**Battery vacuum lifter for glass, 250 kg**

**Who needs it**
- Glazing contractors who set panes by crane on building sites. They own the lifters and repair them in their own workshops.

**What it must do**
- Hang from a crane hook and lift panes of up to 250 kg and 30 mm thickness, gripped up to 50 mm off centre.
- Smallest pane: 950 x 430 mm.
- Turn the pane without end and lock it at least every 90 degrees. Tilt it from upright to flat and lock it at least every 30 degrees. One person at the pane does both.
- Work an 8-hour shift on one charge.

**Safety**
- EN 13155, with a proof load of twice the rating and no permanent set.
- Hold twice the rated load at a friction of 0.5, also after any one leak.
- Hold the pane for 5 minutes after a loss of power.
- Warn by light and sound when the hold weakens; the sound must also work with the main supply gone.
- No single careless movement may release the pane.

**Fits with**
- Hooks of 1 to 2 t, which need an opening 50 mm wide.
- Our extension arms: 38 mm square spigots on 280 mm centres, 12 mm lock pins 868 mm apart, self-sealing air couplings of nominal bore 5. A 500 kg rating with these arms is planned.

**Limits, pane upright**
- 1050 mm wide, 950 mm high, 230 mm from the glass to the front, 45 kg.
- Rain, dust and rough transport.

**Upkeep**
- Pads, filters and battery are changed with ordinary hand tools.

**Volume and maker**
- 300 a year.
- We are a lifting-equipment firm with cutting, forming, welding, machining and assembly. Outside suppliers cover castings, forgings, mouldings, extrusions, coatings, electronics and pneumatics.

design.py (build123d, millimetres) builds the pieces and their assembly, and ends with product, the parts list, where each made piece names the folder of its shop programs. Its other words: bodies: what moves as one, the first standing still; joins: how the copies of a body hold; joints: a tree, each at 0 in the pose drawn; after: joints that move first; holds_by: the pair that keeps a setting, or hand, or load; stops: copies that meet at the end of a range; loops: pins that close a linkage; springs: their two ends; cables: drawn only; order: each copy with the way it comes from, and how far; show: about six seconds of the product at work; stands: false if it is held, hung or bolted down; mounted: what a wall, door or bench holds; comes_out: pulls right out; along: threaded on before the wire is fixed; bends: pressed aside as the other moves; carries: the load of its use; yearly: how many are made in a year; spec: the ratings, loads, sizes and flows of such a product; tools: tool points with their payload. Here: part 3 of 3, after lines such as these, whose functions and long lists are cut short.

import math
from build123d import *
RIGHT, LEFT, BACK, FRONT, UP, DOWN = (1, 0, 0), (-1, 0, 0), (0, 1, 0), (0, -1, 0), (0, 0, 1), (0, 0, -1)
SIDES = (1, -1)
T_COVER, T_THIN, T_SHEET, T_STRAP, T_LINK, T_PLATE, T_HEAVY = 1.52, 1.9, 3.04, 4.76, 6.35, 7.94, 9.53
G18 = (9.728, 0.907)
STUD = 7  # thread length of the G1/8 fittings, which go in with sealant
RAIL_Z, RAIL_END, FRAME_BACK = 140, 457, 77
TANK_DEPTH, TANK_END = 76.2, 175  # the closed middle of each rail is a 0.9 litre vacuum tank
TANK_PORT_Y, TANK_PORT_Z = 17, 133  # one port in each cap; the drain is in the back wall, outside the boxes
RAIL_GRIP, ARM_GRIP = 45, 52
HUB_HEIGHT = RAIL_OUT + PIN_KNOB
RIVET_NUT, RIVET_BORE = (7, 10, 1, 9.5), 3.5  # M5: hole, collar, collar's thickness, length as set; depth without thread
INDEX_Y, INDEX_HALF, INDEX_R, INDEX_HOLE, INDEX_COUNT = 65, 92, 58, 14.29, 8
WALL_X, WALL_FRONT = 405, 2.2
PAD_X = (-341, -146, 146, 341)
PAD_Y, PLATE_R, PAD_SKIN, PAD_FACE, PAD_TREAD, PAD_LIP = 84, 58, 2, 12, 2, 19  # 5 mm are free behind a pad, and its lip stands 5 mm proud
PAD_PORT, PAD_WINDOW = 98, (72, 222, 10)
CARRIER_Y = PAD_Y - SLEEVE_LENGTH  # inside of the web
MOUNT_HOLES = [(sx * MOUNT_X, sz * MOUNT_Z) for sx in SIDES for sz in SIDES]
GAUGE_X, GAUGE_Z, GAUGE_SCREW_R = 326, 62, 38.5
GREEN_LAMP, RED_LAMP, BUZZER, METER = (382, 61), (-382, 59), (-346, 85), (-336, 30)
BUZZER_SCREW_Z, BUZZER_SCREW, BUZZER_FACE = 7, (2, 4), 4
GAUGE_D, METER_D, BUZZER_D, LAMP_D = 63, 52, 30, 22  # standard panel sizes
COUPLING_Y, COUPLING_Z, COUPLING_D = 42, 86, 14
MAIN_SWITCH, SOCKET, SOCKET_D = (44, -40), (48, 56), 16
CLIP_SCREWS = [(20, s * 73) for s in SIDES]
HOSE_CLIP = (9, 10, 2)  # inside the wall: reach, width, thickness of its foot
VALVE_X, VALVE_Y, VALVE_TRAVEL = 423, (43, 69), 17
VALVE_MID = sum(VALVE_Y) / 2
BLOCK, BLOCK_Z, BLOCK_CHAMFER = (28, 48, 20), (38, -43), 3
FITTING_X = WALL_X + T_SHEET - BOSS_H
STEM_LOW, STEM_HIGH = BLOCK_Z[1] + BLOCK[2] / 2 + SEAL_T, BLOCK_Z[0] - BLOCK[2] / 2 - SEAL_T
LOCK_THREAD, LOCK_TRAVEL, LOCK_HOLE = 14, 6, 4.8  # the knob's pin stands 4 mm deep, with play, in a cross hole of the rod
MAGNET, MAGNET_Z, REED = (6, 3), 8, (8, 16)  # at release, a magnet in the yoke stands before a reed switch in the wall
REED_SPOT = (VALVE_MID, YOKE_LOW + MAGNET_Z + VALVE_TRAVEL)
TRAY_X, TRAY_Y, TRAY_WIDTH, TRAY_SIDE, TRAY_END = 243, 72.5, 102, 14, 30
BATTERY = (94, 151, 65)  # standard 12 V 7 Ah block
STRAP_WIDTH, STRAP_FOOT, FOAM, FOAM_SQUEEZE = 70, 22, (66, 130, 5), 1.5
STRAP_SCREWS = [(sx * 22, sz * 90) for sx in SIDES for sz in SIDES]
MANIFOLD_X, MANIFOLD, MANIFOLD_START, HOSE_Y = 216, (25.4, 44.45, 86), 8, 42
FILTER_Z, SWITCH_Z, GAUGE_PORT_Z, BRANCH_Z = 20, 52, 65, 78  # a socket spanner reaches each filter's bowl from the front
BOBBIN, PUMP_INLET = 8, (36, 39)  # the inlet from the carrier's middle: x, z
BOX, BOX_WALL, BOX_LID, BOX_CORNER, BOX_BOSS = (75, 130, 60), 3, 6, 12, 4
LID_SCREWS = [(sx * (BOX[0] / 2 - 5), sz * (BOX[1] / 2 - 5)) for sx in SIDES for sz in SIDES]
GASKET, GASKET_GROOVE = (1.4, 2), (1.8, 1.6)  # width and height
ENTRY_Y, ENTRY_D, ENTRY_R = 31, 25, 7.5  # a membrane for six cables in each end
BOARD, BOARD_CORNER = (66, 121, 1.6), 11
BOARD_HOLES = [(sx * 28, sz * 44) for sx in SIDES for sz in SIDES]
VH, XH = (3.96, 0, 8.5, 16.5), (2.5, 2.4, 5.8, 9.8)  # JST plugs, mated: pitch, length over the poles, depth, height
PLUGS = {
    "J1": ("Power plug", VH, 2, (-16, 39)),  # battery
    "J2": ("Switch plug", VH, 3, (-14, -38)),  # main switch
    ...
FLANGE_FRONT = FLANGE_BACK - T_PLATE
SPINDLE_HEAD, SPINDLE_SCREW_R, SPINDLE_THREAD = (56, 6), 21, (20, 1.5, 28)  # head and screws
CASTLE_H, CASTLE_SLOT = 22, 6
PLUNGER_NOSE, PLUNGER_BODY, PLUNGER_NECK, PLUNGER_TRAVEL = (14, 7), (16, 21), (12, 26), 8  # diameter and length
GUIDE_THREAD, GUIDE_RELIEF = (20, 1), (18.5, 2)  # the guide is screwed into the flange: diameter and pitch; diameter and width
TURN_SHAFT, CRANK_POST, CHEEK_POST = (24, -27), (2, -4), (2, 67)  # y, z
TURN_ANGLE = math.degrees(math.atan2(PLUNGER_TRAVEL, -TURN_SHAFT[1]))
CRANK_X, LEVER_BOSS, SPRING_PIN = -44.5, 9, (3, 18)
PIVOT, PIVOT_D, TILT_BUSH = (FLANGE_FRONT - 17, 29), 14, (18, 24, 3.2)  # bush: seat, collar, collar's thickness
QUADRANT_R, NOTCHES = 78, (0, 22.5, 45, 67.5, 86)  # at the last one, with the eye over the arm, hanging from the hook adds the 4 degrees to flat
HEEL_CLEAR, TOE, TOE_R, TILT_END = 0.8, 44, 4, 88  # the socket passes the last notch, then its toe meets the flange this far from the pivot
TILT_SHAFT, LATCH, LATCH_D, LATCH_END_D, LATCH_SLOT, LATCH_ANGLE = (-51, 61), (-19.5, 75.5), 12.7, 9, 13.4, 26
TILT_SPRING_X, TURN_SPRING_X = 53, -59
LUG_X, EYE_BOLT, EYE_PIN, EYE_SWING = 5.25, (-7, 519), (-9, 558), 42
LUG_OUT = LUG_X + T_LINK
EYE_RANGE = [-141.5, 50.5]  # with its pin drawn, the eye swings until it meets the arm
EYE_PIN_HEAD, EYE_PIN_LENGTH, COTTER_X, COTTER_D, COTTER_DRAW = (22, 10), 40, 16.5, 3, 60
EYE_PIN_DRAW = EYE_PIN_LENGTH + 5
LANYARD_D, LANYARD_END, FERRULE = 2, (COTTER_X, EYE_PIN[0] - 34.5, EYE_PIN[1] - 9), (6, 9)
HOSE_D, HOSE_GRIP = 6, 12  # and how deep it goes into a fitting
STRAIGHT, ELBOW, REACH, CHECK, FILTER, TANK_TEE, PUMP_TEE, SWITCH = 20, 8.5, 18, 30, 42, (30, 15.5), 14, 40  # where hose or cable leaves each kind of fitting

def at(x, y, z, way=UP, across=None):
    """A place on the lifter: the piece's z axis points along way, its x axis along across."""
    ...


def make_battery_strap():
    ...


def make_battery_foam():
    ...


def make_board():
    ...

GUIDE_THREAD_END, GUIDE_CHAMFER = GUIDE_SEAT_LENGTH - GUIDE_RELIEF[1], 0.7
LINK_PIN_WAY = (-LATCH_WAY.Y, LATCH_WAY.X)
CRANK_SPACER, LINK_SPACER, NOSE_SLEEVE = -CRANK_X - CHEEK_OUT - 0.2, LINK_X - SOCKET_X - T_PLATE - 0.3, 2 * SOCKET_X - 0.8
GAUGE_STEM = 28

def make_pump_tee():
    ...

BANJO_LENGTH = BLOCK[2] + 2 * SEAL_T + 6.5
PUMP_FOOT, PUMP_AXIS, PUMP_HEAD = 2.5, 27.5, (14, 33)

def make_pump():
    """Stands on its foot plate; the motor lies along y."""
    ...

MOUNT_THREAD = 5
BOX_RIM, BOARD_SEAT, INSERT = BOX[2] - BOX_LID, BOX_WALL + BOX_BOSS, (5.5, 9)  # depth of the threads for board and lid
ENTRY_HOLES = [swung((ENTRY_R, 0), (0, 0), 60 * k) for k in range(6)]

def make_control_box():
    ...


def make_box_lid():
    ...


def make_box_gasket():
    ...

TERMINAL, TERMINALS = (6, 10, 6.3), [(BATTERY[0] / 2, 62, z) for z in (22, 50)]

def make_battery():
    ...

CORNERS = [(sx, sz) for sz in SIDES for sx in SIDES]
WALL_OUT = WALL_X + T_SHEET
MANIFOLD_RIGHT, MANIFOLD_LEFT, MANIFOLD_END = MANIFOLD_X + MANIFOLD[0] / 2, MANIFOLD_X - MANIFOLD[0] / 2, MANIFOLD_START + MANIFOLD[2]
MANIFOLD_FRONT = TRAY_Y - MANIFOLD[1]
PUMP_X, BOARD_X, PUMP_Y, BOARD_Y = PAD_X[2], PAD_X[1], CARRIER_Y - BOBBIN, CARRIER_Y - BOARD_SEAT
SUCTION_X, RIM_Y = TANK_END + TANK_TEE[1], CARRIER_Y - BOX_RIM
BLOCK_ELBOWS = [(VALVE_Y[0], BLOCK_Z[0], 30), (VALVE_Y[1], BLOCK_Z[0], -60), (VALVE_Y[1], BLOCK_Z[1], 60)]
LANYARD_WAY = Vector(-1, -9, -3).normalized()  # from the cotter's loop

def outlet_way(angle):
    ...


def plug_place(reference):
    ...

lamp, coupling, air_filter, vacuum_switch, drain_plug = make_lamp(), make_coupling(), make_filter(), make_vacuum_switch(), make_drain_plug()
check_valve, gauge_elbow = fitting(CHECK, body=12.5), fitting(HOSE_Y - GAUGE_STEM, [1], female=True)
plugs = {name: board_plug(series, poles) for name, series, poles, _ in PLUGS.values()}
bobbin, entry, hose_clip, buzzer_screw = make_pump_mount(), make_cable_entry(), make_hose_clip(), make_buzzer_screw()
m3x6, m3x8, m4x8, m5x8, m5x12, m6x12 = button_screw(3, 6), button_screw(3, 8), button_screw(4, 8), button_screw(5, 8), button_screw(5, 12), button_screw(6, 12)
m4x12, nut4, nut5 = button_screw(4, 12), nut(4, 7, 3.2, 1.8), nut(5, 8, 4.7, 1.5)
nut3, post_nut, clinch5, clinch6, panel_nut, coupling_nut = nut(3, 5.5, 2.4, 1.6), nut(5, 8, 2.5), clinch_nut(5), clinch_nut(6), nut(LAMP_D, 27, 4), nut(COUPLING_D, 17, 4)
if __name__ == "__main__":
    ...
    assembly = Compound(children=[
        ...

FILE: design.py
        *[at(-TANK_END, TANK_PORT_Y, s * TANK_PORT_Z, LEFT, UP) * vacuum_switch for s in SIDES],  # Pump switch
        *[at(0, FRAME_BACK, s * RAIL_Z, BACK) * drain_plug for s in SIDES],  # Drain plug
        at(PUMP_X, PUMP_Y, 0, FRONT) * make_pump(),  # Pump-1
        at(PUMP_X + PUMP_INLET[0], TANK_PORT_Y, PUMP_INLET[1], RIGHT, UP) * make_pump_tee(),  # Pump tee-1
        *[at(SUCTION_X, TANK_PORT_Y, PUMP_INLET[1] + s * PUMP_TEE, (0, 0, s), BACK) * check_valve for s in SIDES],  # Check valve
        *[at(PUMP_X + x, CARRIER_Y, z, FRONT) * bobbin for x, z in MOUNT_HOLES],  # Pump mount
        *[at(PUMP_X + x, PUMP_Y - PUMP_FOOT, z, FRONT) * m3x6 for x, z in MOUNT_HOLES],  # Pump screw
        at(BOARD_X, CARRIER_Y, 0, FRONT) * make_control_box(),  # Control box-1
        *[at(BOARD_X + x, CARRIER_Y - BOX_WALL, z, FRONT) * m3x8 for x, z in MOUNT_HOLES],  # Box screw
        *[at(BOARD_X, ENTRY_Y, s * BOX[1] / 2, (0, 0, s)) * entry for s in SIDES],  # Cable entry
        at(BOARD_X, RIM_Y, 0, FRONT) * make_box_lid(),  # Box lid-1
        at(BOARD_X, RIM_Y + GASKET[1] - GASKET_GROOVE[1], 0, FRONT) * make_box_gasket(),  # Box gasket-1
        *[at(BOARD_X + x, RIM_Y - BOX_LID, z, FRONT) * m4x12 for x, z in LID_SCREWS],  # Lid screw
        at(BOARD_X, BOARD_Y, 0, FRONT) * make_board(),  # Relay board-1
        *[at(BOARD_X + x, BOARD_Y - BOARD[2], z, FRONT) * m3x6 for x, z in BOARD_HOLES],  # Board screw
        plug_place("J1") * plugs["Power plug"],  # Power plug-1
        plug_place("J2") * plugs["Switch plug"],  # Switch plug-1
        plug_place("J3") * plugs["Signal plug"],  # Signal plug-1
        plug_place("J4") * plugs["Pump plug"],  # Pump plug-1
        plug_place("J5") * plugs["Sensor plug"],  # Sensor plug-1
        plug_place("J6") * plugs["Sensor plug"],  # Sensor plug-2
        plug_place("J7") * plugs["Cover plug"],  # Cover plug-1
        plug_place("J8") * plugs["Lamp plug"],  # Lamp plug-1
        at(-TRAY_X, TRAY_Y, 0, FRONT) * make_battery(),  # Battery-1
        at(-TRAY_X, TRAY_Y - BATTERY[2] + FOAM_SQUEEZE, 0, FRONT) * make_battery_foam(),  # Battery foam-1
        at(-TRAY_X, TRAY_Y, 0, FRONT) * make_battery_strap(),  # Battery strap-1
        *[at(x - TRAY_X, TRAY_Y + T_THIN, z, BACK) * clinch5 for x, z in STRAP_SCREWS],  # Strap nut
        *[at(x - TRAY_X, TRAY_Y - T_COVER, z, FRONT) * m5x8 for x, z in STRAP_SCREWS],  # Strap screw
    ])


# ---------------------------------------------------------------- hoses and wires


def spot(x, y, z):
    return [round(x, 2), round(y, 2), round(z + HUB_HEIGHT, 2)]


def laid(d, finish, *corners, body="frame", ease=5):
    """A hose or wire along straight runs; its bends have a radius of ease diameters where there is room."""
    points = [Vector(c) for c in corners]
    ways = [(b - a).normalized() for a, b in zip(points, points[1:])]
    spans = [(b - a).length for a, b in zip(points, points[1:])]
    need = [0, *(math.tan(math.radians(u.get_angle(v)) / 2) for u, v in zip(ways, ways[1:])), 0]
    stations = [(points[0], ways[0])]
    for k in range(1, len(points) - 1):
        lead = need[k] * min(ease * d, spans[k - 1] / (need[k - 1] + need[k]), spans[k] / (need[k] + need[k + 1]))
        stations += [(points[k] - ways[k - 1] * lead, ways[k - 1]), (points[k] + ways[k] * lead, ways[k])]
    stations.append((points[-1], ways[-1]))
    kept = [s for s, after in zip(stations[1:], stations[2:]) if (s[0] - after[0]).length > 1 and (s[0] - points[0]).length > 1]
    return {"d": d, "finish": finish, "through": [[body, spot(*p), [round(v, 3) for v in way]] for p, way in [stations[0], *kept, stations[-1]]]}


def pair(*corners):
    """A red and a black wire side by side."""
    ends = (0, len(corners) - 1)
    return [laid(1.8, finish, *[(x + s, y + s * (k not in ends), z + s) for k, (x, y, z) in enumerate(corners)]) for s, finish in ((-1.1, "red plastic"), (1.1, "black plastic"))]


def out_of_box(reference, hole, shift=0):
    """The first corners of a cable: from its plug, through one hole of the nearer entry."""
    _, series, _, (x, z) = PLUGS[reference]
    x, (dx, dy), s = BOARD_X + x + shift, ENTRY_HOLES[hole], math.copysign(1, z)
    return [(x, BOARD_Y - BOARD[2] - series[3], z), (x, ENTRY_Y + dy, z), (BOARD_X + dx, ENTRY_Y + dy, s * (BOX[1] / 2 - 9))]


def entry_at(hole, z):
    return (BOARD_X + ENTRY_HOLES[hole][0], ENTRY_Y + ENTRY_HOLES[hole][1], z)


def into_elbow(k, before=0):
    y, z, angle = BLOCK_ELBOWS[k]
    return tuple(Vector(FITTING_X - ELBOW, y, z) + Vector(outlet_way(angle)) * (REACH + before))


def onto_terminal(k):
    x, z, height = TERMINALS[k]
    return [(x + TERMINAL[0] / 2 - TRAY_X, TRAY_Y - height, z + TERMINAL[1] / 2 + above) for above in (7, 0)]


RISER_X, RISER_Y = WALL_X - HOSE_D / 2 - 1, CLIP_SCREWS[0][0] - HOSE_CLIP[0]
PORT_X, FILTER_X, SWITCH_X, INNER_X, GAUGE_HOSE_Y = MANIFOLD_RIGHT + STRAIGHT, MANIFOLD_RIGHT + FILTER, MANIFOLD_RIGHT + SWITCH, WALL_OUT - 19, MANIFOLD_FRONT - ELBOW
OUTER, INNER, WIRE = "black plastic", "blue plastic", "grey plastic"  # one colour for each circuit
BRANCH = (-308, 36, 72)


def suction_hose(s, finish):
    return laid(HOSE_D, finish, (SUCTION_X, TANK_PORT_Y, PUMP_INLET[1] + s * (PUMP_TEE + CHECK)), (SUCTION_X, TANK_PORT_Y, s * (TANK_PORT_Z - REACH)))


def riser(s):
    return [(TANK_END + TANK_TEE[0], TANK_PORT_Y, s * TANK_PORT_Z), (340, RISER_Y, s * TANK_PORT_Z), (RISER_X, RISER_Y, s * TANK_PORT_Z)]


def gauge_hose(s, finish):
    """Its loop lets the cover be lifted far enough to unplug the gauge."""
    return laid(HOSE_D, finish, (MANIFOLD_X + REACH, GAUGE_HOSE_Y, s * GAUGE_PORT_Z), (262, GAUGE_HOSE_Y, s * GAUGE_PORT_Z), (295, 30, s * 28), (366, 30, s * 28), (366, HOSE_Y, s * GAUGE_Z), (GAUGE_X + REACH, HOSE_Y, s * GAUGE_Z))


def pump_switch_end(s):
    return [(-TANK_END - SWITCH - 22, TANK_PORT_Y, s * 104), (-TANK_END - SWITCH - 22, TANK_PORT_Y, s * TANK_PORT_Z), (-TANK_END - SWITCH, TANK_PORT_Y, s * TANK_PORT_Z)]


def vacuum_switch_end(s):
    return [(165, 24.5, s * 88), (250, 24.5, s * 88), (290, 32, s * 76), (290, HOSE_Y, s * SWITCH_Z), (SWITCH_X, HOSE_Y, s * SWITCH_Z)]

# Each circuit: pump, check valve, tank with its pump switch, slide valve, filter, manifold with its vacuum switch; from there gauge, two pads and two couplings.
HOSES = [
    suction_hose(1, OUTER),
    laid(HOSE_D, OUTER, *riser(1), (RISER_X, RISER_Y, 57), into_elbow(0), ease=3.2),
    laid(HOSE_D, OUTER, (FILTER_X, HOSE_Y, FILTER_Z), (305, HOSE_Y, FILTER_Z), (325, 54, -10), (350, 50, BLOCK_Z[1]), (370, VALVE_Y[0], BLOCK_Z[1]), (FITTING_X - STRAIGHT, VALVE_Y[0], BLOCK_Z[1])),
    gauge_hose(1, OUTER),
    laid(HOSE_D, OUTER, (PORT_X, HOSE_Y, BRANCH_Z), (270, 42, 78), (370, 42, 86), (INNER_X, COUPLING_Y, COUPLING_Z)),
    laid(HOSE_D, OUTER, (MANIFOLD_X + REACH, HOSE_Y, MANIFOLD_END + ELBOW), (250, 42, 102.5), (280, 39, 98), (PAD_X[3], 39, 98), (PAD_X[3], PAD_Y - STRAIGHT, PAD_PORT)),
    laid(HOSE_D, OUTER, (MANIFOLD_LEFT - STRAIGHT, HOSE_Y, BRANCH_Z), (165, 42, 78), (115, 42, 98), (PAD_X[0] + REACH, HOSE_Y, PAD_PORT)),
    laid(HOSE_D, OUTER, (PAD_X[0] - REACH, HOSE_Y, PAD_PORT), (-367, 42, 98), (-380, 42, 86), (-INNER_X, COUPLING_Y, COUPLING_Z)),
    suction_hose(-1, INNER),
    laid(HOSE_D, INNER, *riser(-1), (RISER_X, RISER_Y, -20), into_elbow(1, 25), into_elbow(1)),
    laid(HOSE_D, INNER, (FILTER_X, HOSE_Y, -FILTER_Z), (300, HOSE_Y, -FILTER_Z), (372, 38, -16), into_elbow(2, 15), into_elbow(2)),
    gauge_hose(-1, INNER),
    laid(HOSE_D, INNER, (PORT_X, HOSE_Y, -BRANCH_Z), (270, 42, -78), (370, 42, -86), (INNER_X, COUPLING_Y, -COUPLING_Z)),
    laid(HOSE_D, INNER, (MANIFOLD_X - REACH, HOSE_Y, -MANIFOLD_END - ELBOW), (192, 42, -102.5), (174, 39, -98), (146, 39, -98), (PAD_X[2], PAD_Y - STRAIGHT, -PAD_PORT)),
    laid(HOSE_D, INNER, (MANIFOLD_LEFT - STRAIGHT, HOSE_Y, -BRANCH_Z), (140, 42, -78), (100, 46, -98), (-100, 42, -98), (PAD_X[1] + REACH, HOSE_Y, -PAD_PORT)),
    laid(HOSE_D, INNER, (PAD_X[1] - REACH, HOSE_Y, -PAD_PORT), (-310, 42, -98), (-370, 42, -86), (-INNER_X, COUPLING_Y, -COUPLING_Z)),
]
# Main rail: 12 V from the 7 Ah battery (J1), 10 A fuse, main switch (J2); 0.1 A at rest and 3.7 A while the pump runs. Behind the switch, three branches have a fuse each:
#   pump, 3.5 A: 5 A fuse, relay K1, J4. A pump switch on either tank (J5, J6) starts it at -66 kPa and stops it at -73 kPa, wherever the valve stands;
#   control, 0.07 A: the coils of K1 and K2. K2 needs both manifolds' vacuum switches (J5, J6), which close at -63 kPa and open at -60 kPa, and 11 V;
#   lamps, 0.06 A: voltmeter (J7), green lamp (J8) while K2 is in, red lamp (J7) while it is out.
# Warning rail, 0.03 A: from ahead of the main switch, or from a 9 V cell on the board. The buzzer (J7) sounds while K2 is out, also when the lifter is switched off or has lost its supply,
#   unless the reed switch (J8) reports the valve at release.
# Charger, 1 A (J3): through a fuse and a diode, so that the socket's poles are dead.
# Battery leads are 1.25 mm2, sleeved up to their crimps; pump and main switch have two cores of 0.75 mm2, the charger two of 0.33 mm2, and the rest cores of 0.25 mm2.
# The left cover's cable has six cores, which leave its sheath in pairs.
# There is no stop button: the valves are worked by hand, so a loss of power cannot vent the pads.
WIRES = [
    laid(3.5, "red plastic", *out_of_box("J1", 4, -2), entry_at(4, 84), (-193, 22.5, 84), onto_terminal(1)[1]),
    laid(3.5, "black plastic", *out_of_box("J1", 3, 2), entry_at(3, 81), (-186, 40, 81), *onto_terminal(0)),
    laid(4.5, WIRE, *out_of_box("J2", 3), entry_at(3, -84), (-300, 31, -84), (-365, 44, -40), (-INNER_X, *MAIN_SWITCH)),
    laid(4.5, WIRE, *out_of_box("J3", 2), entry_at(2, 89), (-300, 42, 89), (-330, 58, 60), (-365, 48, 56), (-INNER_X, *SOCKET)),
    laid(4.5, WIRE, *out_of_box("J4", 0), entry_at(0, -84), (100, 32, -84), (137, 34, -84), (PUMP_X - 9, PUMP_Y - PUMP_AXIS, PUMP_INLET[1] - 105)),
    laid(3.5, WIRE, *out_of_box("J5", 5, -1), entry_at(5, 92), (-165, 14, 104), *pump_switch_end(1)),
    laid(3.5, WIRE, *out_of_box("J5", 1, 3), entry_at(1, 86), (100, 32, 86), *vacuum_switch_end(1)),
    laid(3.5, WIRE, *out_of_box("J6", 2, -2), entry_at(2, -90), (-175, 34, -91), (-200, 22, -104), *pump_switch_end(-1)),
    laid(3.5, WIRE, *out_of_box("J6", 1, 2), entry_at(1, -90), (100, 37, -90), *vacuum_switch_end(-1)),
    laid(4.5, WIRE, *out_of_box("J7", 0), entry_at(0, 108), (-200, 28, 108), (-295, 28, 90), BRANCH),
    *pair(BRANCH, (-318, 50, 50), (METER[0], 50, METER[1]), (METER[0], 38, METER[1])),
    *pair(BRANCH, (-320, 40, 66), (BUZZER[0], 38, BUZZER[1]), (BUZZER[0], 26, BUZZER[1])),
    *pair(BRANCH, (-318, 44, 59), (RED_LAMP[0], 38, RED_LAMP[1]), (RED_LAMP[0], 28, RED_LAMP[1])),
    laid(3.5, WIRE, *out_of_box("J8", 5, 3), entry_at(5, -94), (-100, 28, -94), (100, 28, -94), (180, 24, -94), (372, 20, -104), (378, 20, 20), (382, 42, 45), (382, 42, 61), (GREEN_LAMP[0], 28, GREEN_LAMP[1])),
    laid(3.5, WIRE, *out_of_box("J8", 4, -2), entry_at(4, -100), (-100, 28, -100), (100, 28, -100), (180, 24, -100), (362, 28, -110), (376, 30, -70), (366, 52, -40), (366, 52, -1), (WALL_OUT - REED[1], *REED_SPOT)),
]
LANYARD = laid(LANYARD_D, "dark grey plastic", (-LUG_OUT - 5, EYE_PIN[0] - 9, EYE_PIN[1]), (-19, -50, 554), (-21, -72, 538), tuple(Vector(LANYARD_END) + LANYARD_WAY * 27), LANYARD_END, body="arm", ease=6)

# ---------------------------------------------------------------- order of assembly


def each(name, *numbers):
    """Copies by number; a single number n stands for 1 to n."""
    return [f"{name}-{k}" for k in (numbers if len(numbers) > 1 else range(1, numbers[0] + 1))]


def put(copies, way=None, travel=60):
    return {"put": [copies] if isinstance(copies, str) else copies, **({"from": list(way), "travel": travel} if way else {})}


def steer(copies, *moves):
    return {**put(copies), "path": [list(m) for m in moves]}


def aside(name, steps, way, travel):
    return [{"group": name, "steps": steps}, put("@" + name, way, travel)]


def copies_in(steps):
    return [c for s in steps for c in (copies_in(s["steps"]) if "steps" in s else s["put"]) if c[0] != "@"]


def beam(k):
    return [put(f"Tank-{k}"), put(f"Tank cap-{2 * k - 1}", RIGHT), put(f"Tank cap-{2 * k}", LEFT), put(f"Rail-{2 * k - 1}", RIGHT), put(f"Rail-{2 * k}", LEFT)]


HANDLE_NUTS = [each("Handle nut", first, first + 1) for first in (1, 5, 3, 7)]


def strip_steps(k):
    """Its nuts are clinched on the press before it is welded in."""
    inward = DOWN if k < 3 else UP
    return aside(f"strip {k}", [put(f"Side strip-{k}"), put(each("Cover nut", 2 * k - 1, 2 * k), BACK), put(HANDLE_NUTS[k - 1], inward)], FRONT, 60)


def pad(k):
    four = range(4 * k - 3, 4 * k + 1)
    # The rubber is moulded round its plate, not put on it
    return aside(f"pad {k}", [put(f"Pad plate-{k}"), put(f"Pad rubber-{k}", BACK), put(each("Pad sleeve", *four), FRONT), put(each("Pad cushion", *four), FRONT),
                              put(f"Straight fitting-{5 + k}", FRONT)], BACK, 60)


def manifold_steps(k, name, out):
    return aside(f"manifold {k}", [put(f"{name} manifold-1"), put(f"Filter-{k}", RIGHT), put(f"Vacuum switch-{k}", RIGHT), put(f"Straight fitting-{2 * k}", RIGHT),
                                   put(f"Straight fitting-{2 * k + 1}", LEFT), put(f"Elbow fitting-{3 + k}", out), put(f"Elbow fitting-{5 + k}", FRONT)], FRONT, 110)


def gauge_steps(k):
    three = range(3 * k - 2, 3 * k + 1)
    return [put([f"Gauge{part}-{k}" for part in ("", " dial", " pointer", " glass")], FRONT), put(each("Gauge screw", *three), FRONT), put(each("Gauge nut", *three), BACK), put(f"Gauge elbow-{k}", BACK)]


OUT = (0, -110, 0)
PLUG_COPIES = [f"{name} plug-1" for name in ("Power", "Switch", "Signal", "Pump", "Cover", "Lamp")] + each("Sensor plug", 2)
FRAME_STEPS = [
    *beam(1), put("Index plate-1", DOWN), put(each("Carrier", 4), DOWN), *aside("lower beam", beam(2), DOWN, 60),
    *strip_steps(1), *strip_steps(2), *strip_steps(3), *strip_steps(4), put("Right wall-1", FRONT, 100), put("Left wall-1", FRONT, 100),
    put(each("Drain plug", 2), BACK), *[steer(f"{name}-{k}", (10 * sx, 0, 0), (0, 0, -10 * sz), OUT) for name, sx in (("Tank tee", 1), ("Pump switch", -1)) for k, sz in enumerate(SIDES, 1)],
    put("Spindle-1", BACK, 80), put(each("Spindle screw", 4), BACK),
    steer(each("Tray nut", 4), (0, 0, -12), OUT), steer(each("Tray nut", 5, 6, 7, 8), (0, 0, 12), OUT),
    put("Manifold tray-1", BACK), *aside("battery tray", [put("Battery tray-1"), put(each("Strap nut", 4), BACK)], BACK, 60),
    steer(each("Tray screw", 4), (0, 0, -14), OUT), steer(each("Tray screw", 5, 6, 7, 8), (0, 0, 14), OUT),
    *manifold_steps(1, "Upper", UP), *manifold_steps(2, "Lower", DOWN), put(each("Manifold screw", 4), BACK),
    put("Reed switch-1", RIGHT, 80), steer("Reed nut-1", (-14, 0, 0), OUT),
    put(each("Clip screw", 2), RIGHT, 80), steer(each("Hose clip", 2), (-10, 0, 0), OUT), steer(each("Clip nut", 2), (-8, 0, 0), OUT),
    *aside("valve", [
        put("Yoke-1"), put("Magnet-1", LEFT), put(["Valve stem-1", "Valve sleeve-1"], UP), put(["Valve stem-2", "Valve sleeve-2"], UP), put("Lock rod-1", UP), put("Yoke pin-1", RIGHT),
        put(each("Seal ring", 5, 6), DOWN), put("Pad block-1", DOWN), put(each("Seal ring", 7, 8), DOWN), put(each("Banjo bolt", 3, 4), DOWN),
        put(each("Seal ring", 3, 4), UP), put("Tank block-1", UP), put(each("Seal ring", 2), UP), put(each("Banjo bolt", 2), UP), put(["Lock body-1", "Lock knob-1"], RIGHT)], RIGHT, 70),
    steer(each("Elbow fitting", 2, 3), (-STUD - 0.5, 0, 0), OUT), steer(["Elbow fitting-1", "Straight fitting-1"], (-22, 0, 0), OUT),
    *[steer(each(f"Block {name}", 4), (-9, 0, 0), (0, -2.3, 0), (-25, 0, 0), OUT) for name in ("washer", "screw")],
    put(each("Coupling", 1, 3), RIGHT, 80), put(each("Coupling", 2, 4), LEFT, 80), steer(each("Coupling nut", 1, 3), (-16.3, 0, 0), OUT), steer(each("Coupling nut", 2, 4), (16.3, 0, 0), OUT),
    put(["Main switch-1", "Switch knob-1"], LEFT, 80), put("Charge socket-1", LEFT, 80), steer(["Panel nut-3", "Socket nut-1"], (16.3, 0, 0), OUT),
    *pad(1), *pad(2), *pad(3), *pad(4), put(each("Pad washer", 16), FRONT, 90), put(each("Pad bolt", 16), FRONT, 110),
    put(each("Pad tee", 2), FRONT, 110),
    put(each("Pump mount", 4), FRONT, 90),
    *aside("pump", [put("Pump-1"), put("Pump tee-1", RIGHT), put("Check valve-1", UP), put("Check valve-2", DOWN)], FRONT, 90), put(each("Pump screw", 4), FRONT, 90),
    *aside("control", [
        put("Control box-1"), *aside("board", [put("Relay board-1"), put(PLUG_COPIES, FRONT)], FRONT, 90), put(each("Board screw", 4), FRONT, 90),
        put("Cable entry-1", UP), put("Cable entry-2", DOWN)], FRONT, 90),
    put(each("Box screw", 4), FRONT, 90), put(["Box lid-1", "Box gasket-1"], FRONT), put(each("Lid screw", 4), FRONT),
    put("Battery-1", FRONT, 90), *aside("strap", [put("Battery strap-1"), put("Battery foam-1", BACK, 80)], FRONT, 90), put(each("Strap screw", 4), FRONT, 90),
    put(each("Cable saddle", 4), FRONT, 90), put(each("Saddle screw", 4), FRONT, 90),
    put(each("Duct", 2), FRONT, 90), put(each("Duct washer", 4), FRONT, 90), put(each("Duct screw", 4), FRONT, 90),
    *aside("right cover", [put("Right cover-1"), *gauge_steps(1), *gauge_steps(2), put(["Green lamp-1", "Green lens-1"], FRONT), put("Panel nut-1", BACK)], FRONT, 90),
    *aside("left cover", [put("Left cover-1"), put([f"Voltmeter{part}-1" for part in ("", " dial", " pointer", " glass")], FRONT), put(["Buzzer-1", *each("Buzzer screw", 2)], FRONT), put(["Red lamp-1", "Red lens-1"], FRONT),
                          put(["Voltmeter ring-1", "Buzzer ring-1", "Panel nut-2"], BACK)], FRONT, 90),
    put(each("Cover washer", 8), FRONT), put(each("Cover screw", 8), FRONT), put("Name plate-1", FRONT),
    *aside("right handle", [put("Handle-1"), put(each("Handle tab", 4), BACK), put(each("Handle plug", 1, 3), LEFT)], FRONT, 70),
    *aside("left handle", [put("Handle-2"), put(each("Handle tab", 5, 6, 7, 8), BACK), put(each("Handle plug", 2, 4), RIGHT)], FRONT, 70),
    put(each("Handle screw", 1, 2, 5, 6), UP), put(each("Handle screw", 3, 4, 7, 8), DOWN),
    *[put([f"Rail pin{part}-{k}" for part in ("", " knob", " button")], (0, 0, sz), 110) for k, (_, sz) in enumerate(CORNERS, 1)],
]
CRANK_ASIDE = (T_LINK + CRANK_SPACER) / 2  # the crank passes between the cheek and the plunger pin's tip, and then slides onto the pin
HEAD_STEPS = [
    put("Flange-1"), put(each("Cheek", 2), FRONT), put("Hub bush-1", FRONT, 130),
    # The pin is pressed in on the bench, with the plunger's neck in a V-block; an open spanner then screws the guide into the flange, with thread locker
    *aside("plunger", [put("Plunger guide-1"), put("Plunger-1", BACK), put("Plunger pin-1", LEFT, 30)], FRONT, 130),
    put("Wear plate-1", BACK), put(each("Wear screw", 4), BACK), put(each("Wear nut", 4), FRONT, 130),
    steer("Crank-1", (CRANK_ASIDE, 0, 0), OUT), put("Crank spacer-1", FRONT, 110), put("Turn lever-1", LEFT, 130), put("Washer M10-3", RIGHT), put(each("Lever pin", 3, 4), FRONT, 100),
    put(each("Post nut", 3, 4), LEFT), put("Latch spring-2", LEFT), put(["Spring post-3", "Cheek post-1"], LEFT),
    *aside("socket", [put("Socket side-1"), put("Socket back-1", LEFT), put("Socket floor-1", LEFT), put("Socket side-2", LEFT), put("Socket front-1", FRONT),
                      put("Tilt bush-1", RIGHT), put("Tilt bush-2", LEFT)], UP, 130),
    put("Tilt pin-1", LEFT, 130), put("Tilt clip-1", FRONT, 110), put("Latch bar-1", RIGHT, 110),
    put(each("Link spacer", 2) + ["Nose sleeve-1"], FRONT), put("Latch link-1", RIGHT), put("Latch link-2", LEFT), put("Tilt lever-1", LEFT, 130), put(each("Lever pin", 2), (0, *LINK_PIN_WAY), 40),
    put(each("Post nut", 2), RIGHT), put("Latch spring-1", RIGHT), put(each("Spring post", 2), RIGHT), put(each("Grip", 2), LEFT),
]
NUT_STEPS = [put("Thrust washer-1", FRONT, 130), put("Castle nut-1", FRONT, 130), steer("Nut pin-1", (0, 0, -48), (0, -130, 0))]
ARM_STEPS = [
    put("Arm-1"), put("Arm cap-1", UP), put(each("Lug", 2), UP), put("Eye-1", BACK), put("Eye sleeve-1", LEFT), put("Washer M10-2", LEFT), put("Eye bolt-1", LEFT, 80), put("Washer M10-1", RIGHT), put("Eye nut-1", RIGHT),
    put("Eye pin-1", LEFT), put("Washer M12-1", RIGHT), put("Spring cotter-1", FRONT),
]
ARM_PIN = ["Arm pin-1", "Arm pin knob-1", "Arm pin button-1"]
LAST_STEPS = [put(ARM_PIN, RIGHT, 90), put("Lanyard ferrule-1", FRONT)]  # the lanyard is threaded and crimped once the arm is pinned

SLIDE = ["Yoke-1", "Lock rod-1", "Yoke pin-1", "Magnet-1", *each("Valve sleeve", 2)]
COTTER = ["Spring cotter-1", "Lanyard ferrule-1"]
BODIES = {
    "arm": [c for c in copies_in(ARM_STEPS) if c not in ["Eye-1", "Eye pin-1", *COTTER]] + ARM_PIN + ["Socket front-1", "Socket back-1", "Socket floor-1", *each("Socket side", 2), *each("Tilt bush", 2)],
    "head": ["Flange-1", *each("Cheek", 2), "Hub bush-1", "Plunger guide-1", "Wear plate-1", *each("Wear screw", 4), *each("Wear nut", 4),
             "Tilt pin-1", "Tilt clip-1", "Spring post-2", "Cheek post-1", *each("Post nut", 2, 4), *each("Latch spring", 2)],
    "frame": [c for c in copies_in(FRAME_STEPS + NUT_STEPS) if c not in SLIDE + ["Lock knob-1", "Switch knob-1"]],
    "tilt lever": ["Tilt lever-1", "Grip-1", "Latch bar-1", "Nose sleeve-1", *each("Latch link", 2), *each("Link spacer", 2), *each("Lever pin", 2), "Spring post-1", "Post nut-1"],
    "turn lever": ["Turn lever-1", "Grip-2", "Crank-1", "Crank spacer-1", "Washer M10-3", *each("Lever pin", 3, 4), "Spring post-3", "Post nut-3"],
    "plunger": ["Plunger-1", "Plunger pin-1"],
    "valve slide": SLIDE,
    "lock knob": ["Lock knob-1"],
    "switch knob": ["Switch knob-1"],
    "eye": ["Eye-1"],
    "eye pin": ["Eye pin-1"],
    "cotter": COTTER,
}

# ---------------------------------------------------------------- pieces

S235, S355, ALLOY, STAINLESS, ALU, ALU_SHEET = "mild steel S235", "structural steel S355", "alloy steel 42CrMo4", "stainless steel 304", "aluminium 6061-T6", "aluminium 5052-H32"
ZINC, ORANGE, BRIGHT = "zinc steel", "#ff7a1e paint", "stainless steel"


def made(material, finish, *names, **more):
    return {name: {"folder": name.lower().replace(" ", "_"), "material": material, "finish": finish, **more} for name in names}


def standard(size, *names):
    return {name: {"bought": size, "finish": BRIGHT} for name in names}


def thread(male, size, z0, z1):
    return {"male": male, "d": size[0], "pitch": size[1], "from": [0, 0, z0], "to": [0, 0, z1]}


def tapped_in(size, mouth, way, depth):
    return {"male": False, "d": size[0], "pitch": size[1], "from": list(mouth), "to": list(Vector(mouth) + Vector(way) * depth)}


def bought(what, material, finish, grams, *threads):
    return {"bought": what, "material": material, "finish": finish, "grams": grams, **({"threads": list(threads)} if threads else {})}


G18_STUD, M22, M5, M4, M3, M2 = thread(True, G18, 0, -STUD), (LAMP_D, 1.5), (5, 0.8), (4, 0.7), (3, 0.5), (2, 0.4)
BRASS, NICKEL, BLACK = "brass C360", "nickel", "black plastic"
RAIL_PIN_UNIT, ARM_PIN_UNIT = f"ball lock pin 12 x {RAIL_GRIP} with button handle", f"ball lock pin 12 x {ARM_GRIP} with button handle"
GAUGE_UNIT, METER_UNIT = "vacuum gauge 63 mm, -1 to 0 bar, G1/8 at the back, front flange", "voltmeter 52 mm, 8 to 16 V"
VALVE_UNIT, LOCK_UNIT, SWITCH_UNIT = "hand slide valve 3/2, G1/8, for vacuum", "index plunger M8, pin 4 mm, stroke 6 mm, with its spring", "rotary main switch 12 V 20 A, 22 mm, with detent"
GREEN_UNIT, RED_UNIT = "green LED signal lamp 12 V 0.3 W, 22 mm", "red LED signal lamp 12 V 0.3 W, 22 mm"
BUZZER_UNIT, BOX_UNIT = "panel buzzer 6 to 16 V 0.4 W, 95 dB", "flanged enclosure IP66, 130 x 75 x 60, with two M25 knock-outs"

PIECES = {
    **made(S355, ZINC, "Tank", "Tank cap", "Rail", "Index plate", "Flange", "Cheek", "Socket side", "Socket front", "Socket back", "Socket floor", "Crank", "Latch link", "Arm", "Arm cap", "Lug", "Eye"),
    **made(S235, ZINC, "Carrier", "Side strip", "Left wall", "Right wall"),
    **made("steel DC01", ORANGE, "Left cover", "Right cover", "Duct"),
    **made("galvanised steel DX51D", ZINC, "Battery strap"),
    **made(ALLOY, ZINC, "Spindle", "Plunger", "Plunger guide", "Tilt pin", "Latch bar", "Eye pin", "Tilt lever", "Turn lever"),
    **made(STAINLESS, BRIGHT, "Handle", "Handle tab", "Thrust washer"),
    **made("stainless steel 303", BRIGHT, "Eye sleeve", "Nose sleeve", "Link spacer", "Crank spacer", "Pad sleeve", "Lock rod"),
    **made("spring steel", ZINC, "Latch spring"),
    **made("phosphor bronze", "bronze", "Hub bush", "Tilt bush"),
    **made(ALU, "aluminium", "Pad plate", "Upper manifold", "Lower manifold", "Tank block", "Pad block", "Yoke"),
    **made(ALU_SHEET, "aluminium", "Battery tray", "Manifold tray"),
    **made("acetal (POM)", BLACK, "Wear plate"),
    **made("PET", "#303030 plastic", "Name plate"),
    **made("rubber EPDM", "#484848 rubber", "Pad rubber", "Pad cushion"),
    **made("foam", "dark grey foam", "Battery foam"),
    **made("FR4", "green plastic", "Relay board"),
    **standard("ISO4017 M10x45", "Eye bolt"), **standard("ISO4017 M8x25", "Pad bolt"), **standard("ISO7040 M10", "Eye nut"),
    **standard("ISO7380 M6x12", "Spindle screw", "Cover screw", "Handle screw"), **standard("ISO7380 M5x8", "Duct screw", "Saddle screw", "Strap screw"),
    **standard("ISO7380 M5x12", "Manifold screw", "Tray screw"), **standard("ISO7380 M4x8", "Block screw"),
    **standard("ISO7380 M3x6", "Pump screw", "Board screw"), **standard("ISO7380 M3x8", "Gauge screw", "Box screw"), **standard("ISO7380 M4x12", "Clip screw", "Lid screw"),
    **standard("ISO4762 M5x25", "Spring post"), **standard("ISO4762 M5x35", "Cheek post"), **standard("ISO10642 M5x20", "Wear screw"), **standard("MAGNET 6x3", "Magnet"),
    **standard("ISO7040 M5", "Wear nut"), **standard("ISO10511 M4", "Clip nut"), **standard("ISO4035 M8", "Reed nut"),
    **standard("ISO4035 M5", "Post nut"), **standard("ISO10511 M3", "Gauge nut"), **standard("CLINCH M6", "Cover nut", "Handle nut"), **standard("CLINCH M5", "Strap nut"),
    **standard("ISO7089 M12", "Washer M12"), **standard("ISO7089 M10", "Washer M10"), **standard("ISO7089 M8", "Pad washer"), **standard("ISO7089 M6", "Cover washer"), **standard("ISO7089 M5", "Duct washer"),
    **standard("ISO7089 M4", "Block washer"), **standard("DIN6799 12", "Tilt clip"),
    "Plunger pin": bought("hardened dowel pin ISO 8734 5 x 20", "bearing steel 100Cr6", BRIGHT, 3),
    "Tray nut": bought("blind rivet nut M5, flat head", STAINLESS, BRIGHT, 2, thread(False, M5, -RIVET_BORE, -RIVET_NUT[3])),
    "Cable saddle": bought("screw-on cable saddle 24 x 37", "PA6", "white plastic", 1.5),
    "Lever pin": bought("spring pin ISO 8752 3 x 18", "spring steel", BRIGHT, 0.6),
    "Nut pin": bought("spring pin ISO 8752 4 x 28", "spring steel", BRIGHT, 1.7),
    "Yoke pin": bought("spring pin ISO 8752 2.5 x 24", STAINLESS, BRIGHT, 0.6),
    "Hose clip": bought("P-clip for 6 mm hose", "PA6", BLACK, 0.6),
    "Lanyard ferrule": bought("crimp ferrule for 2 mm rope", ALU, "aluminium", 0.6),
    "Castle nut": bought("castle nut DIN 935 M20 x 1.5", "steel C45", ZINC, 72, thread(False, SPINDLE_THREAD, 0, CASTLE_H - CASTLE_SLOT)),
    "Spring cotter": {**bought("spring cotter clip DIN 11024, 3 mm, yellow zinc", "spring steel", "brass", 9), "flexible": True},
    "Rail pin": bought(RAIL_PIN_UNIT, STAINLESS, BRIGHT, 70), "Rail pin knob": bought(RAIL_PIN_UNIT, "PA6", BLACK, 18), "Rail pin button": bought(RAIL_PIN_UNIT, "PA6", "#3d85c6 plastic", 2),
    "Arm pin": bought(ARM_PIN_UNIT, STAINLESS, BRIGHT, 70), "Arm pin knob": bought(ARM_PIN_UNIT, "PA6", BLACK, 18), "Arm pin button": bought(ARM_PIN_UNIT, "PA6", "#3d85c6 plastic", 2),
    "Grip": bought("push-on grip for 9.5 mm rod, 50 long", "TPE", "black rubber", 4),
    "Handle plug": bought("tube plug for 19 x 1.5 tube", "TPE", BLACK, 2),
    "Gauge": bought(GAUGE_UNIT, STAINLESS, "chrome", 150, thread(True, G18, -GAUGE_STEM, -GAUGE_STEM - STUD)),
    "Gauge dial": bought(GAUGE_UNIT, ALU_SHEET, "white paint", 5), "Gauge pointer": bought(GAUGE_UNIT, ALU_SHEET, "black paint", 0.3), "Gauge glass": bought(GAUGE_UNIT, "PC", "clear", 5),
    "Voltmeter": bought(METER_UNIT, "ABS", BLACK, 80, thread(True, (METER_D, 1.5), 0, -20)),
    "Voltmeter dial": bought(METER_UNIT, ALU_SHEET, "dark grey paint", 4), "Voltmeter pointer": bought(METER_UNIT, ALU_SHEET, "white paint", 0.3), "Voltmeter glass": bought(METER_UNIT, "PC", "clear", 3),
    "Voltmeter ring": bought("ring nut M52 x 1.5", "PA6", BLACK, 6, thread(False, (METER_D, 1.5), 0, 8)),
    "Buzzer": bought(BUZZER_UNIT, "ABS", BLACK, 25, thread(True, (BUZZER_D, 1.5), 0, -14), *[tapped_in(M2, (0, s * BUZZER_SCREW_Z, BUZZER_FACE), DOWN, BUZZER_SCREW[1] + 2) for s in SIDES]),
    "Buzzer screw": bought(BUZZER_UNIT, STAINLESS, BRIGHT, 0.2, thread(True, M2, 0, -BUZZER_SCREW[1])),
    "Buzzer ring": bought("ring nut M30 x 1.5", "PA6", BLACK, 3, thread(False, (BUZZER_D, 1.5), 0, 6)),
    "Green lamp": bought(GREEN_UNIT, BRASS, "chrome", 25, thread(True, M22, 0, -14)), "Green lens": bought(GREEN_UNIT, "PC", "#14a050 plastic", 1),
    "Red lamp": bought(RED_UNIT, BRASS, "chrome", 25, thread(True, M22, 0, -14)), "Red lens": bought(RED_UNIT, "PC", "#c8302a plastic", 1),
    "Panel nut": bought("panel nut M22 x 1.5", BRASS, NICKEL, 8, thread(False, M22, 0, 4)),
    "Main switch": bought(SWITCH_UNIT, "PA6", BLACK, 30, thread(True, M22, 0, -14)), "Switch knob": bought(SWITCH_UNIT, "PA6", BLACK, 14),
    "Charge socket": bought("charging socket 12 V 2 A, two poles, with cap", "PA6", "light grey plastic", 12, thread(True, (SOCKET_D, 1), 0, -12)),
    "Socket nut": bought("panel nut M16 x 1", BRASS, NICKEL, 4, thread(False, (SOCKET_D, 1), 0, 4)),
    "Coupling": bought("self-sealing quick coupling, nominal bore 5, bulkhead, for 6 mm hose", BRASS, NICKEL, 42, thread(True, (COUPLING_D, 1), 0, -12)),
    "Coupling nut": bought("bulkhead nut M14 x 1", BRASS, NICKEL, 3, thread(False, (COUPLING_D, 1), 0, 4)),
    "Valve stem": bought(VALVE_UNIT, BRASS, NICKEL, 70, thread(False, G18, 0, 8), thread(False, G18, STEM_HIGH - STEM_LOW, STEM_HIGH - STEM_LOW - 8)),
    "Valve sleeve": bought(VALVE_UNIT, ALU, "aluminium", 17),
    "Banjo bolt": bought("banjo bolt G1/8, anodised", ALU, "#3d85c6 paint", 6, thread(True, G18, -BANJO_LENGTH, 9 - BANJO_LENGTH)),
    "Seal ring": bought("fibre sealing ring G1/8", "phenolic laminate", "#c8303c plastic", 0.2),
    "Lock body": bought(LOCK_UNIT, "stainless steel 303", BLACK, 7, thread(True, (8, 1.25), 0, -LOCK_THREAD)), "Lock knob": bought(LOCK_UNIT, "stainless steel 303", BLACK, 8),
    "Straight fitting": bought("push-in fitting G1/8 to 6 mm", BRASS, NICKEL, 12, G18_STUD),
    "Elbow fitting": bought("push-in swivel elbow G1/8 to 6 mm", BRASS, NICKEL, 16, G18_STUD),
    "Gauge elbow": bought("push-in swivel elbow, G1/8 female to 6 mm", BRASS, NICKEL, 18, thread(False, G18, 0, STUD + 1)),
    "Pad tee": bought("push-in tee for 6 mm hose, with 6 mm stem", "PBT-GF30", BLACK, 5),
    "Tank tee": bought("push-in swivel run tee G1/8 to 6 mm", BRASS, NICKEL, 24, G18_STUD),
    "Pump tee": bought("tee G1/8, male branch", BRASS, NICKEL, 36, G18_STUD, *[tapped_in(G18, (s * PUMP_TEE, 0, ELBOW), (-s, 0, 0), STUD + 1) for s in SIDES]),
    "Check valve": bought("check valve G1/8 to 6 mm, for vacuum", BRASS, "brass", 24, G18_STUD),
    "Filter": bought("vacuum filter 40 um with bowl, G1/8 to 6 mm", "PA6", "light grey plastic", 28, G18_STUD),
    "Vacuum switch": bought("sealed vacuum switch G1/8, 12 V 1 A, closes at -63 kPa and opens at -60 kPa", BRASS, "brass", 40, G18_STUD),
    "Pump switch": bought("sealed vacuum switch G1/8, 12 V 1 A, opens at -73 kPa and closes at -66 kPa", BRASS, "brass", 40, G18_STUD),
    "Reed switch": bought("sealed reed sensor M8 x 16, normally open, 12 V 0.5 A", "PA6", BLACK, 3, thread(True, (REED[0], 1.25), 0, -REED[1])),
    "Drain plug": bought("sealing plug G1/8", BRASS, NICKEL, 7, G18_STUD),
    "Pump": bought("diaphragm vacuum pump 12 V 42 W, 28 l/min, -85 kPa", "aluminium A380", "dark grey paint", 1100, tapped_in(G18, (*PUMP_INLET, PUMP_Y - TANK_PORT_Y), LEFT, STUD + 2)),
    "Pump mount": bought("rubber mount 10 x 8, M3 male and female", "rubber NR", "black rubber", 2, thread(True, M3, 0, -MOUNT_THREAD), thread(False, M3, BOBBIN, BOBBIN - MOUNT_THREAD)),
    "Control box": bought(BOX_UNIT, "PC", "light grey plastic", 125, *[tapped_in(M3, (*p, BOARD_SEAT), DOWN, INSERT[0]) for p in BOARD_HOLES], *[tapped_in(M4, (*p, BOX_RIM), DOWN, INSERT[1]) for p in LID_SCREWS]),
    "Box lid": bought(BOX_UNIT, "PC", "light grey plastic", 45), "Box gasket": bought(BOX_UNIT, "silicone", "black rubber", 1),
    "Cable entry": bought("membrane cable entry M25, IP66, for six cables of 3.2 to 6.5 mm", "TPE", "dark grey plastic", 5),
    **{name: bought(f"JST VH header and plug, {poles} poles, 10 A" if series == VH else f"JST XH header and plug, {poles} poles, 3 A", "PA6", "white plastic", poles * (0.5 if series == VH else 0.15))
       for name, series, poles, _ in PLUGS.values()},
    "Battery": bought("sealed lead-acid battery 12 V 7 Ah", "ABS", "dark grey plastic", 2300),
}
PIECES["Plunger guide"]["threads"] = [thread(True, GUIDE_THREAD, 0, GUIDE_THREAD_END)]
PIECES["Flange"]["threads"] = [tapped_in(GUIDE_THREAD, (-INDEX_R, 0, T_PLATE), DOWN, T_PLATE)]


def joined(kind, first, others):
    return [[first, other, kind] for other in others]


# Welds are MIG, but for the handles' tabs, which are TIG welded; the tanks' seams run all round, are ground flush behind the pads, and are leak-tested.
# Screws without a locking nut go in with thread locker, which also seals the pads' bolts.
JOINS = [
    *[j for k in (1, 2) for j in joined("weld", f"Tank-{k}", [*each("Tank cap", 2 * k - 1, 2 * k), "Index plate-1", "Carrier-2", "Carrier-3"])],
    *[j for k, (sx, _) in enumerate(CORNERS, 1) for piece in ("Rail", "Side strip") for j in joined("weld", f"{piece}-{k}", [f"Tank cap-{k}", f"{'Right' if sx > 0 else 'Left'} wall-1"])],
    *[j for k, (sx, _) in enumerate(CORNERS, 1) for j in joined("weld", f"Rail-{k}", [f"Carrier-{4 if sx > 0 else 1}", f"Side strip-{k}"])],
    *joined("weld", "Flange-1", each("Cheek", 2)), *joined("weld", "Socket front-1", each("Socket side", 2)), *joined("weld", "Socket back-1", each("Socket side", 2)),
    *joined("weld", "Socket floor-1", ["Socket back-1", *each("Socket side", 2)]),
    *joined("weld", "Arm-1", ["Arm cap-1", *each("Lug", 2)]), *joined("weld", "Arm cap-1", each("Lug", 2)),
    *joined("weld", "Handle-1", each("Handle tab", 4)), *joined("weld", "Handle-2", each("Handle tab", 5, 6, 7, 8)),
    # Clinch nuts hold by the sheet that flows into their groove, and rivet nuts by their bulge
    *[j for k in range(1, 5) for j in joined("press", f"Side strip-{k}", each("Cover nut", 2 * k - 1, 2 * k) + HANDLE_NUTS[k - 1])],
    *joined("press", "Battery tray-1", each("Strap nut", 4)),
    *[j for k in range(1, 5) for j in joined("press", f"Rail-{k}", each("Tray nut", 2 * k - 1, 2 * k))],
    *joined("press", "Handle-1", each("Handle plug", 1, 3)), *joined("press", "Handle-2", each("Handle plug", 2, 4)),
    ["Flange-1", "Hub bush-1", "press"], *[[f"Socket side-{k}", f"Tilt bush-{k}", "press"] for k in (1, 2)],
    *joined("press", "Tilt lever-1", ["Grip-1", *each("Lever pin", 2)]), *joined("press", "Turn lever-1", ["Grip-2", *each("Lever pin", 3, 4)]),
    ["Plunger-1", "Plunger pin-1", "press"], ["Spindle-1", "Nut pin-1", "press"], *joined("press", "Yoke pin-1", ["Yoke-1", "Lock rod-1"]),
    *[[f"Straight fitting-{5 + k}", f"Pad tee-{k}", "press"] for k in (1, 2)], *[[f"Cable entry-{k}", "Control box-1", "snap"] for k in (1, 2)],
    *[[f"Rail pin-{k}", f"Rail-{k}", "snap"] for k in range(1, 5)], ["Arm pin-1", "Socket side-2", "snap"],
    *[j for k in (1, 2) for j in ([f"Gauge-{k}", f"Gauge glass-{k}", "crimp"], [f"Gauge-{k}", f"Gauge dial-{k}", "crimp"], [f"Gauge dial-{k}", f"Gauge pointer-{k}", "press"])],
    *[j for pin, k in [("Arm pin", 1), *(("Rail pin", k) for k in range(1, 5))] for j in joined("press", f"{pin}-{k}", [f"{pin} knob-{k}", f"{pin} button-{k}"])],
    *[[f"Pad rubber-{k}", f"Pad plate-{k}", "overmould"] for k in range(1, 5)],
    ["Name plate-1", "Tank-1", "glue"], ["Battery foam-1", "Battery strap-1", "glue"], ["Magnet-1", "Yoke-1", "glue"],
    *joined("solder", "Relay board-1", PLUG_COPIES),
]

RATED_KG = 250
product = {
    "name": "Vacuum glass lifter, 250 kg, four pads",
    "yearly": 300,
    "pieces": PIECES,
    "bodies": BODIES,
    "joins": JOINS,

    "joints": [
        {"name": "tilt latch", "type": "hinge", "on": "arm", "moves": "tilt lever", "at": spot(0, *TILT_SHAFT), "axis": RIGHT, "range": [0, LATCH_ANGLE]},
        {"name": "tilt", "type": "hinge", "on": "arm", "moves": "head", "at": spot(0, *PIVOT), "axis": LEFT, "range": [0, TILT_END],
         "after": {"tilt latch": LATCH_ANGLE}, "holds_by": ["Latch bar-1", "Cheek-1"]},
        {"name": "turn latch", "type": "hinge", "on": "head", "moves": "turn lever", "at": spot(0, *TURN_SHAFT), "axis": RIGHT, "range": [0, TURN_ANGLE]},
        {"name": "plunger", "type": "slide", "on": "head", "moves": "plunger", "at": spot(-INDEX_R, FLANGE_FRONT, 0), "axis": FRONT, "range": [0, PLUNGER_TRAVEL]},
        {"name": "rotation", "type": "hinge", "on": "head", "moves": "frame", "at": spot(0, FLANGE_FRONT, 0), "axis": BACK,
         "after": {"turn latch": TURN_ANGLE}, "holds_by": ["Plunger-1", "Index plate-1"]},
        {"name": "valve lock", "type": "slide", "on": "frame", "moves": "lock knob", "at": spot(VALVE_X, VALVE_MID, BLOCK_Z[0]), "axis": RIGHT, "range": [0, LOCK_TRAVEL]},
        {"name": "release", "type": "slide", "on": "frame", "moves": "valve slide", "at": spot(VALVE_X, VALVE_MID, 0), "axis": UP, "range": [0, VALVE_TRAVEL],
         "after": {"valve lock": LOCK_TRAVEL}, "holds_by": ["Lock knob-1", "Lock rod-1"]},
        {"name": "main switch", "type": "hinge", "on": "frame", "moves": "switch knob", "at": spot(-WALL_OUT, *MAIN_SWITCH), "axis": LEFT, "range": [0, 90], "holds_by": ["Switch knob-1", "Main switch-1"]},
        {"name": "eye pin", "type": "slide", "on": "arm", "moves": "eye pin", "at": spot(0, *EYE_PIN), "axis": LEFT, "range": [0, EYE_PIN_DRAW], "comes_out": True,
         "after": {"cotter": COTTER_DRAW}, "holds_by": ["Spring cotter-1", "Washer M12-1"]},
        {"name": "cotter", "type": "slide", "on": "eye pin", "moves": "cotter", "at": spot(COTTER_X, *EYE_PIN), "axis": FRONT, "range": [0, COTTER_DRAW], "comes_out": True,
         "holds_by": ["Spring cotter-1", "Eye pin-1"]},
        {"name": "eye", "type": "hinge", "on": "arm", "moves": "eye", "at": spot(0, *EYE_BOLT), "axis": RIGHT, "range": EYE_RANGE,
         "after": {"cotter": COTTER_DRAW, "eye pin": EYE_PIN_DRAW}, "holds_by": ["Eye pin-1", "Eye-1"]},
    ],
    "stops": [
        {"joint": "tilt", "at": 0, "between": ["Latch bar-1", "Cheek-1"]}, {"joint": "tilt", "at": TILT_END, "between": ["Socket side-1", "Flange-1"]},
        {"joint": "tilt latch", "at": 0, "between": ["Latch bar-1", "Socket side-1"]}, {"joint": "tilt latch", "at": LATCH_ANGLE, "between": ["Latch bar-1", "Socket side-1"]},
        {"joint": "plunger", "at": 0, "between": ["Plunger-1", "Index plate-1"]}, {"joint": "plunger", "at": PLUNGER_TRAVEL, "between": ["Plunger-1", "Plunger guide-1"]},
        {"joint": "release", "at": 0, "between": ["Valve sleeve-1", "Seal ring-5"]}, {"joint": "release", "at": VALVE_TRAVEL, "between": ["Valve sleeve-1", "Seal ring-3"]},
        {"joint": "eye", "at": EYE_RANGE[0], "between": ["Eye-1", "Arm-1"]}, {"joint": "eye", "at": EYE_RANGE[1], "between": ["Eye-1", "Arm cap-1"]},
        {"joint": "eye pin", "at": 0, "between": ["Eye pin-1", "Lug-2"]},
    ],
    "bends": [["Spring cotter-1", "Eye pin-1"]],
    "loops": [{"between": ["turn lever", "plunger"], "type": "slot", "at": spot(CRANK_X - T_LINK / 2, TURN_SHAFT[0], 0), "axis": RIGHT, "along": UP}],
    "springs": [
        {"copy": "Latch spring-1", "from": ["head", spot(TILT_SPRING_X, *PIVOT)], "to": ["tilt lever", spot(TILT_SPRING_X, *LATCH)]},
        {"copy": "Latch spring-2", "from": ["head", spot(TURN_SPRING_X, *CHEEK_POST)], "to": ["turn lever", spot(TURN_SPRING_X, *CRANK_POST)]},
    ],
    "cables": HOSES + WIRES + [LANYARD],
    "order": FRAME_STEPS + aside("head", HEAD_STEPS, FRONT, 120) + NUT_STEPS + aside("arm", ARM_STEPS, UP, 110) + LAST_STEPS,
    "show": [
        {"move": {"main switch": 90, "turn latch": TURN_ANGLE}, "seconds": 0.4}, {"move": {"rotation": 90}, "seconds": 1.3}, {"move": {"rotation": 0}, "seconds": 1.1},
        {"move": {"turn latch": 0, "tilt latch": LATCH_ANGLE}, "seconds": 0.4}, {"move": {"tilt": NOTCHES[-1]}, "seconds": 1.5}, {"move": {"tilt latch": 0}, "seconds": 0.3},
        {"move": {"valve lock": LOCK_TRAVEL}, "seconds": 0.3}, {"move": {"release": VALVE_TRAVEL}, "seconds": 0.4}, {"move": {"valve lock": 0}, "seconds": 0.3},
    ],
    "tools": [{"on": "Pad rubber-3", "at": spot(0, PAD_Y + PAD_LIP, 0), "payload_kg": RATED_KG}],
    "carries": [{"on": each("Pad plate", 4), "newtons": round(RATED_KG * 9.81)}],
    "stands": False,
    "mounted": ["Eye-1"],  # the eye hangs on a crane's hook, and swings freely there
    "spec": {
        "grams": 40000, "size": [947, None, 852], "volts": 12, "watts": 45,
        "work": [{"drive": "turn latch", "by": "hand", "out": "plunger", "travel": PLUNGER_TRAVEL, "newtons": 50}],
        # The 0.85 bar are below the air outside, not above it
        "flows": [{"of": "air", "bar": 0.85, "in": spot(WALL_OUT + 6, y, BLOCK_Z[1]), "out": spot(WALL_OUT + 6, y, BLOCK_Z[0]), "open": {"release": 0}, "shut": {"release": VALVE_TRAVEL}} for y in VALVE_Y],
    },
}
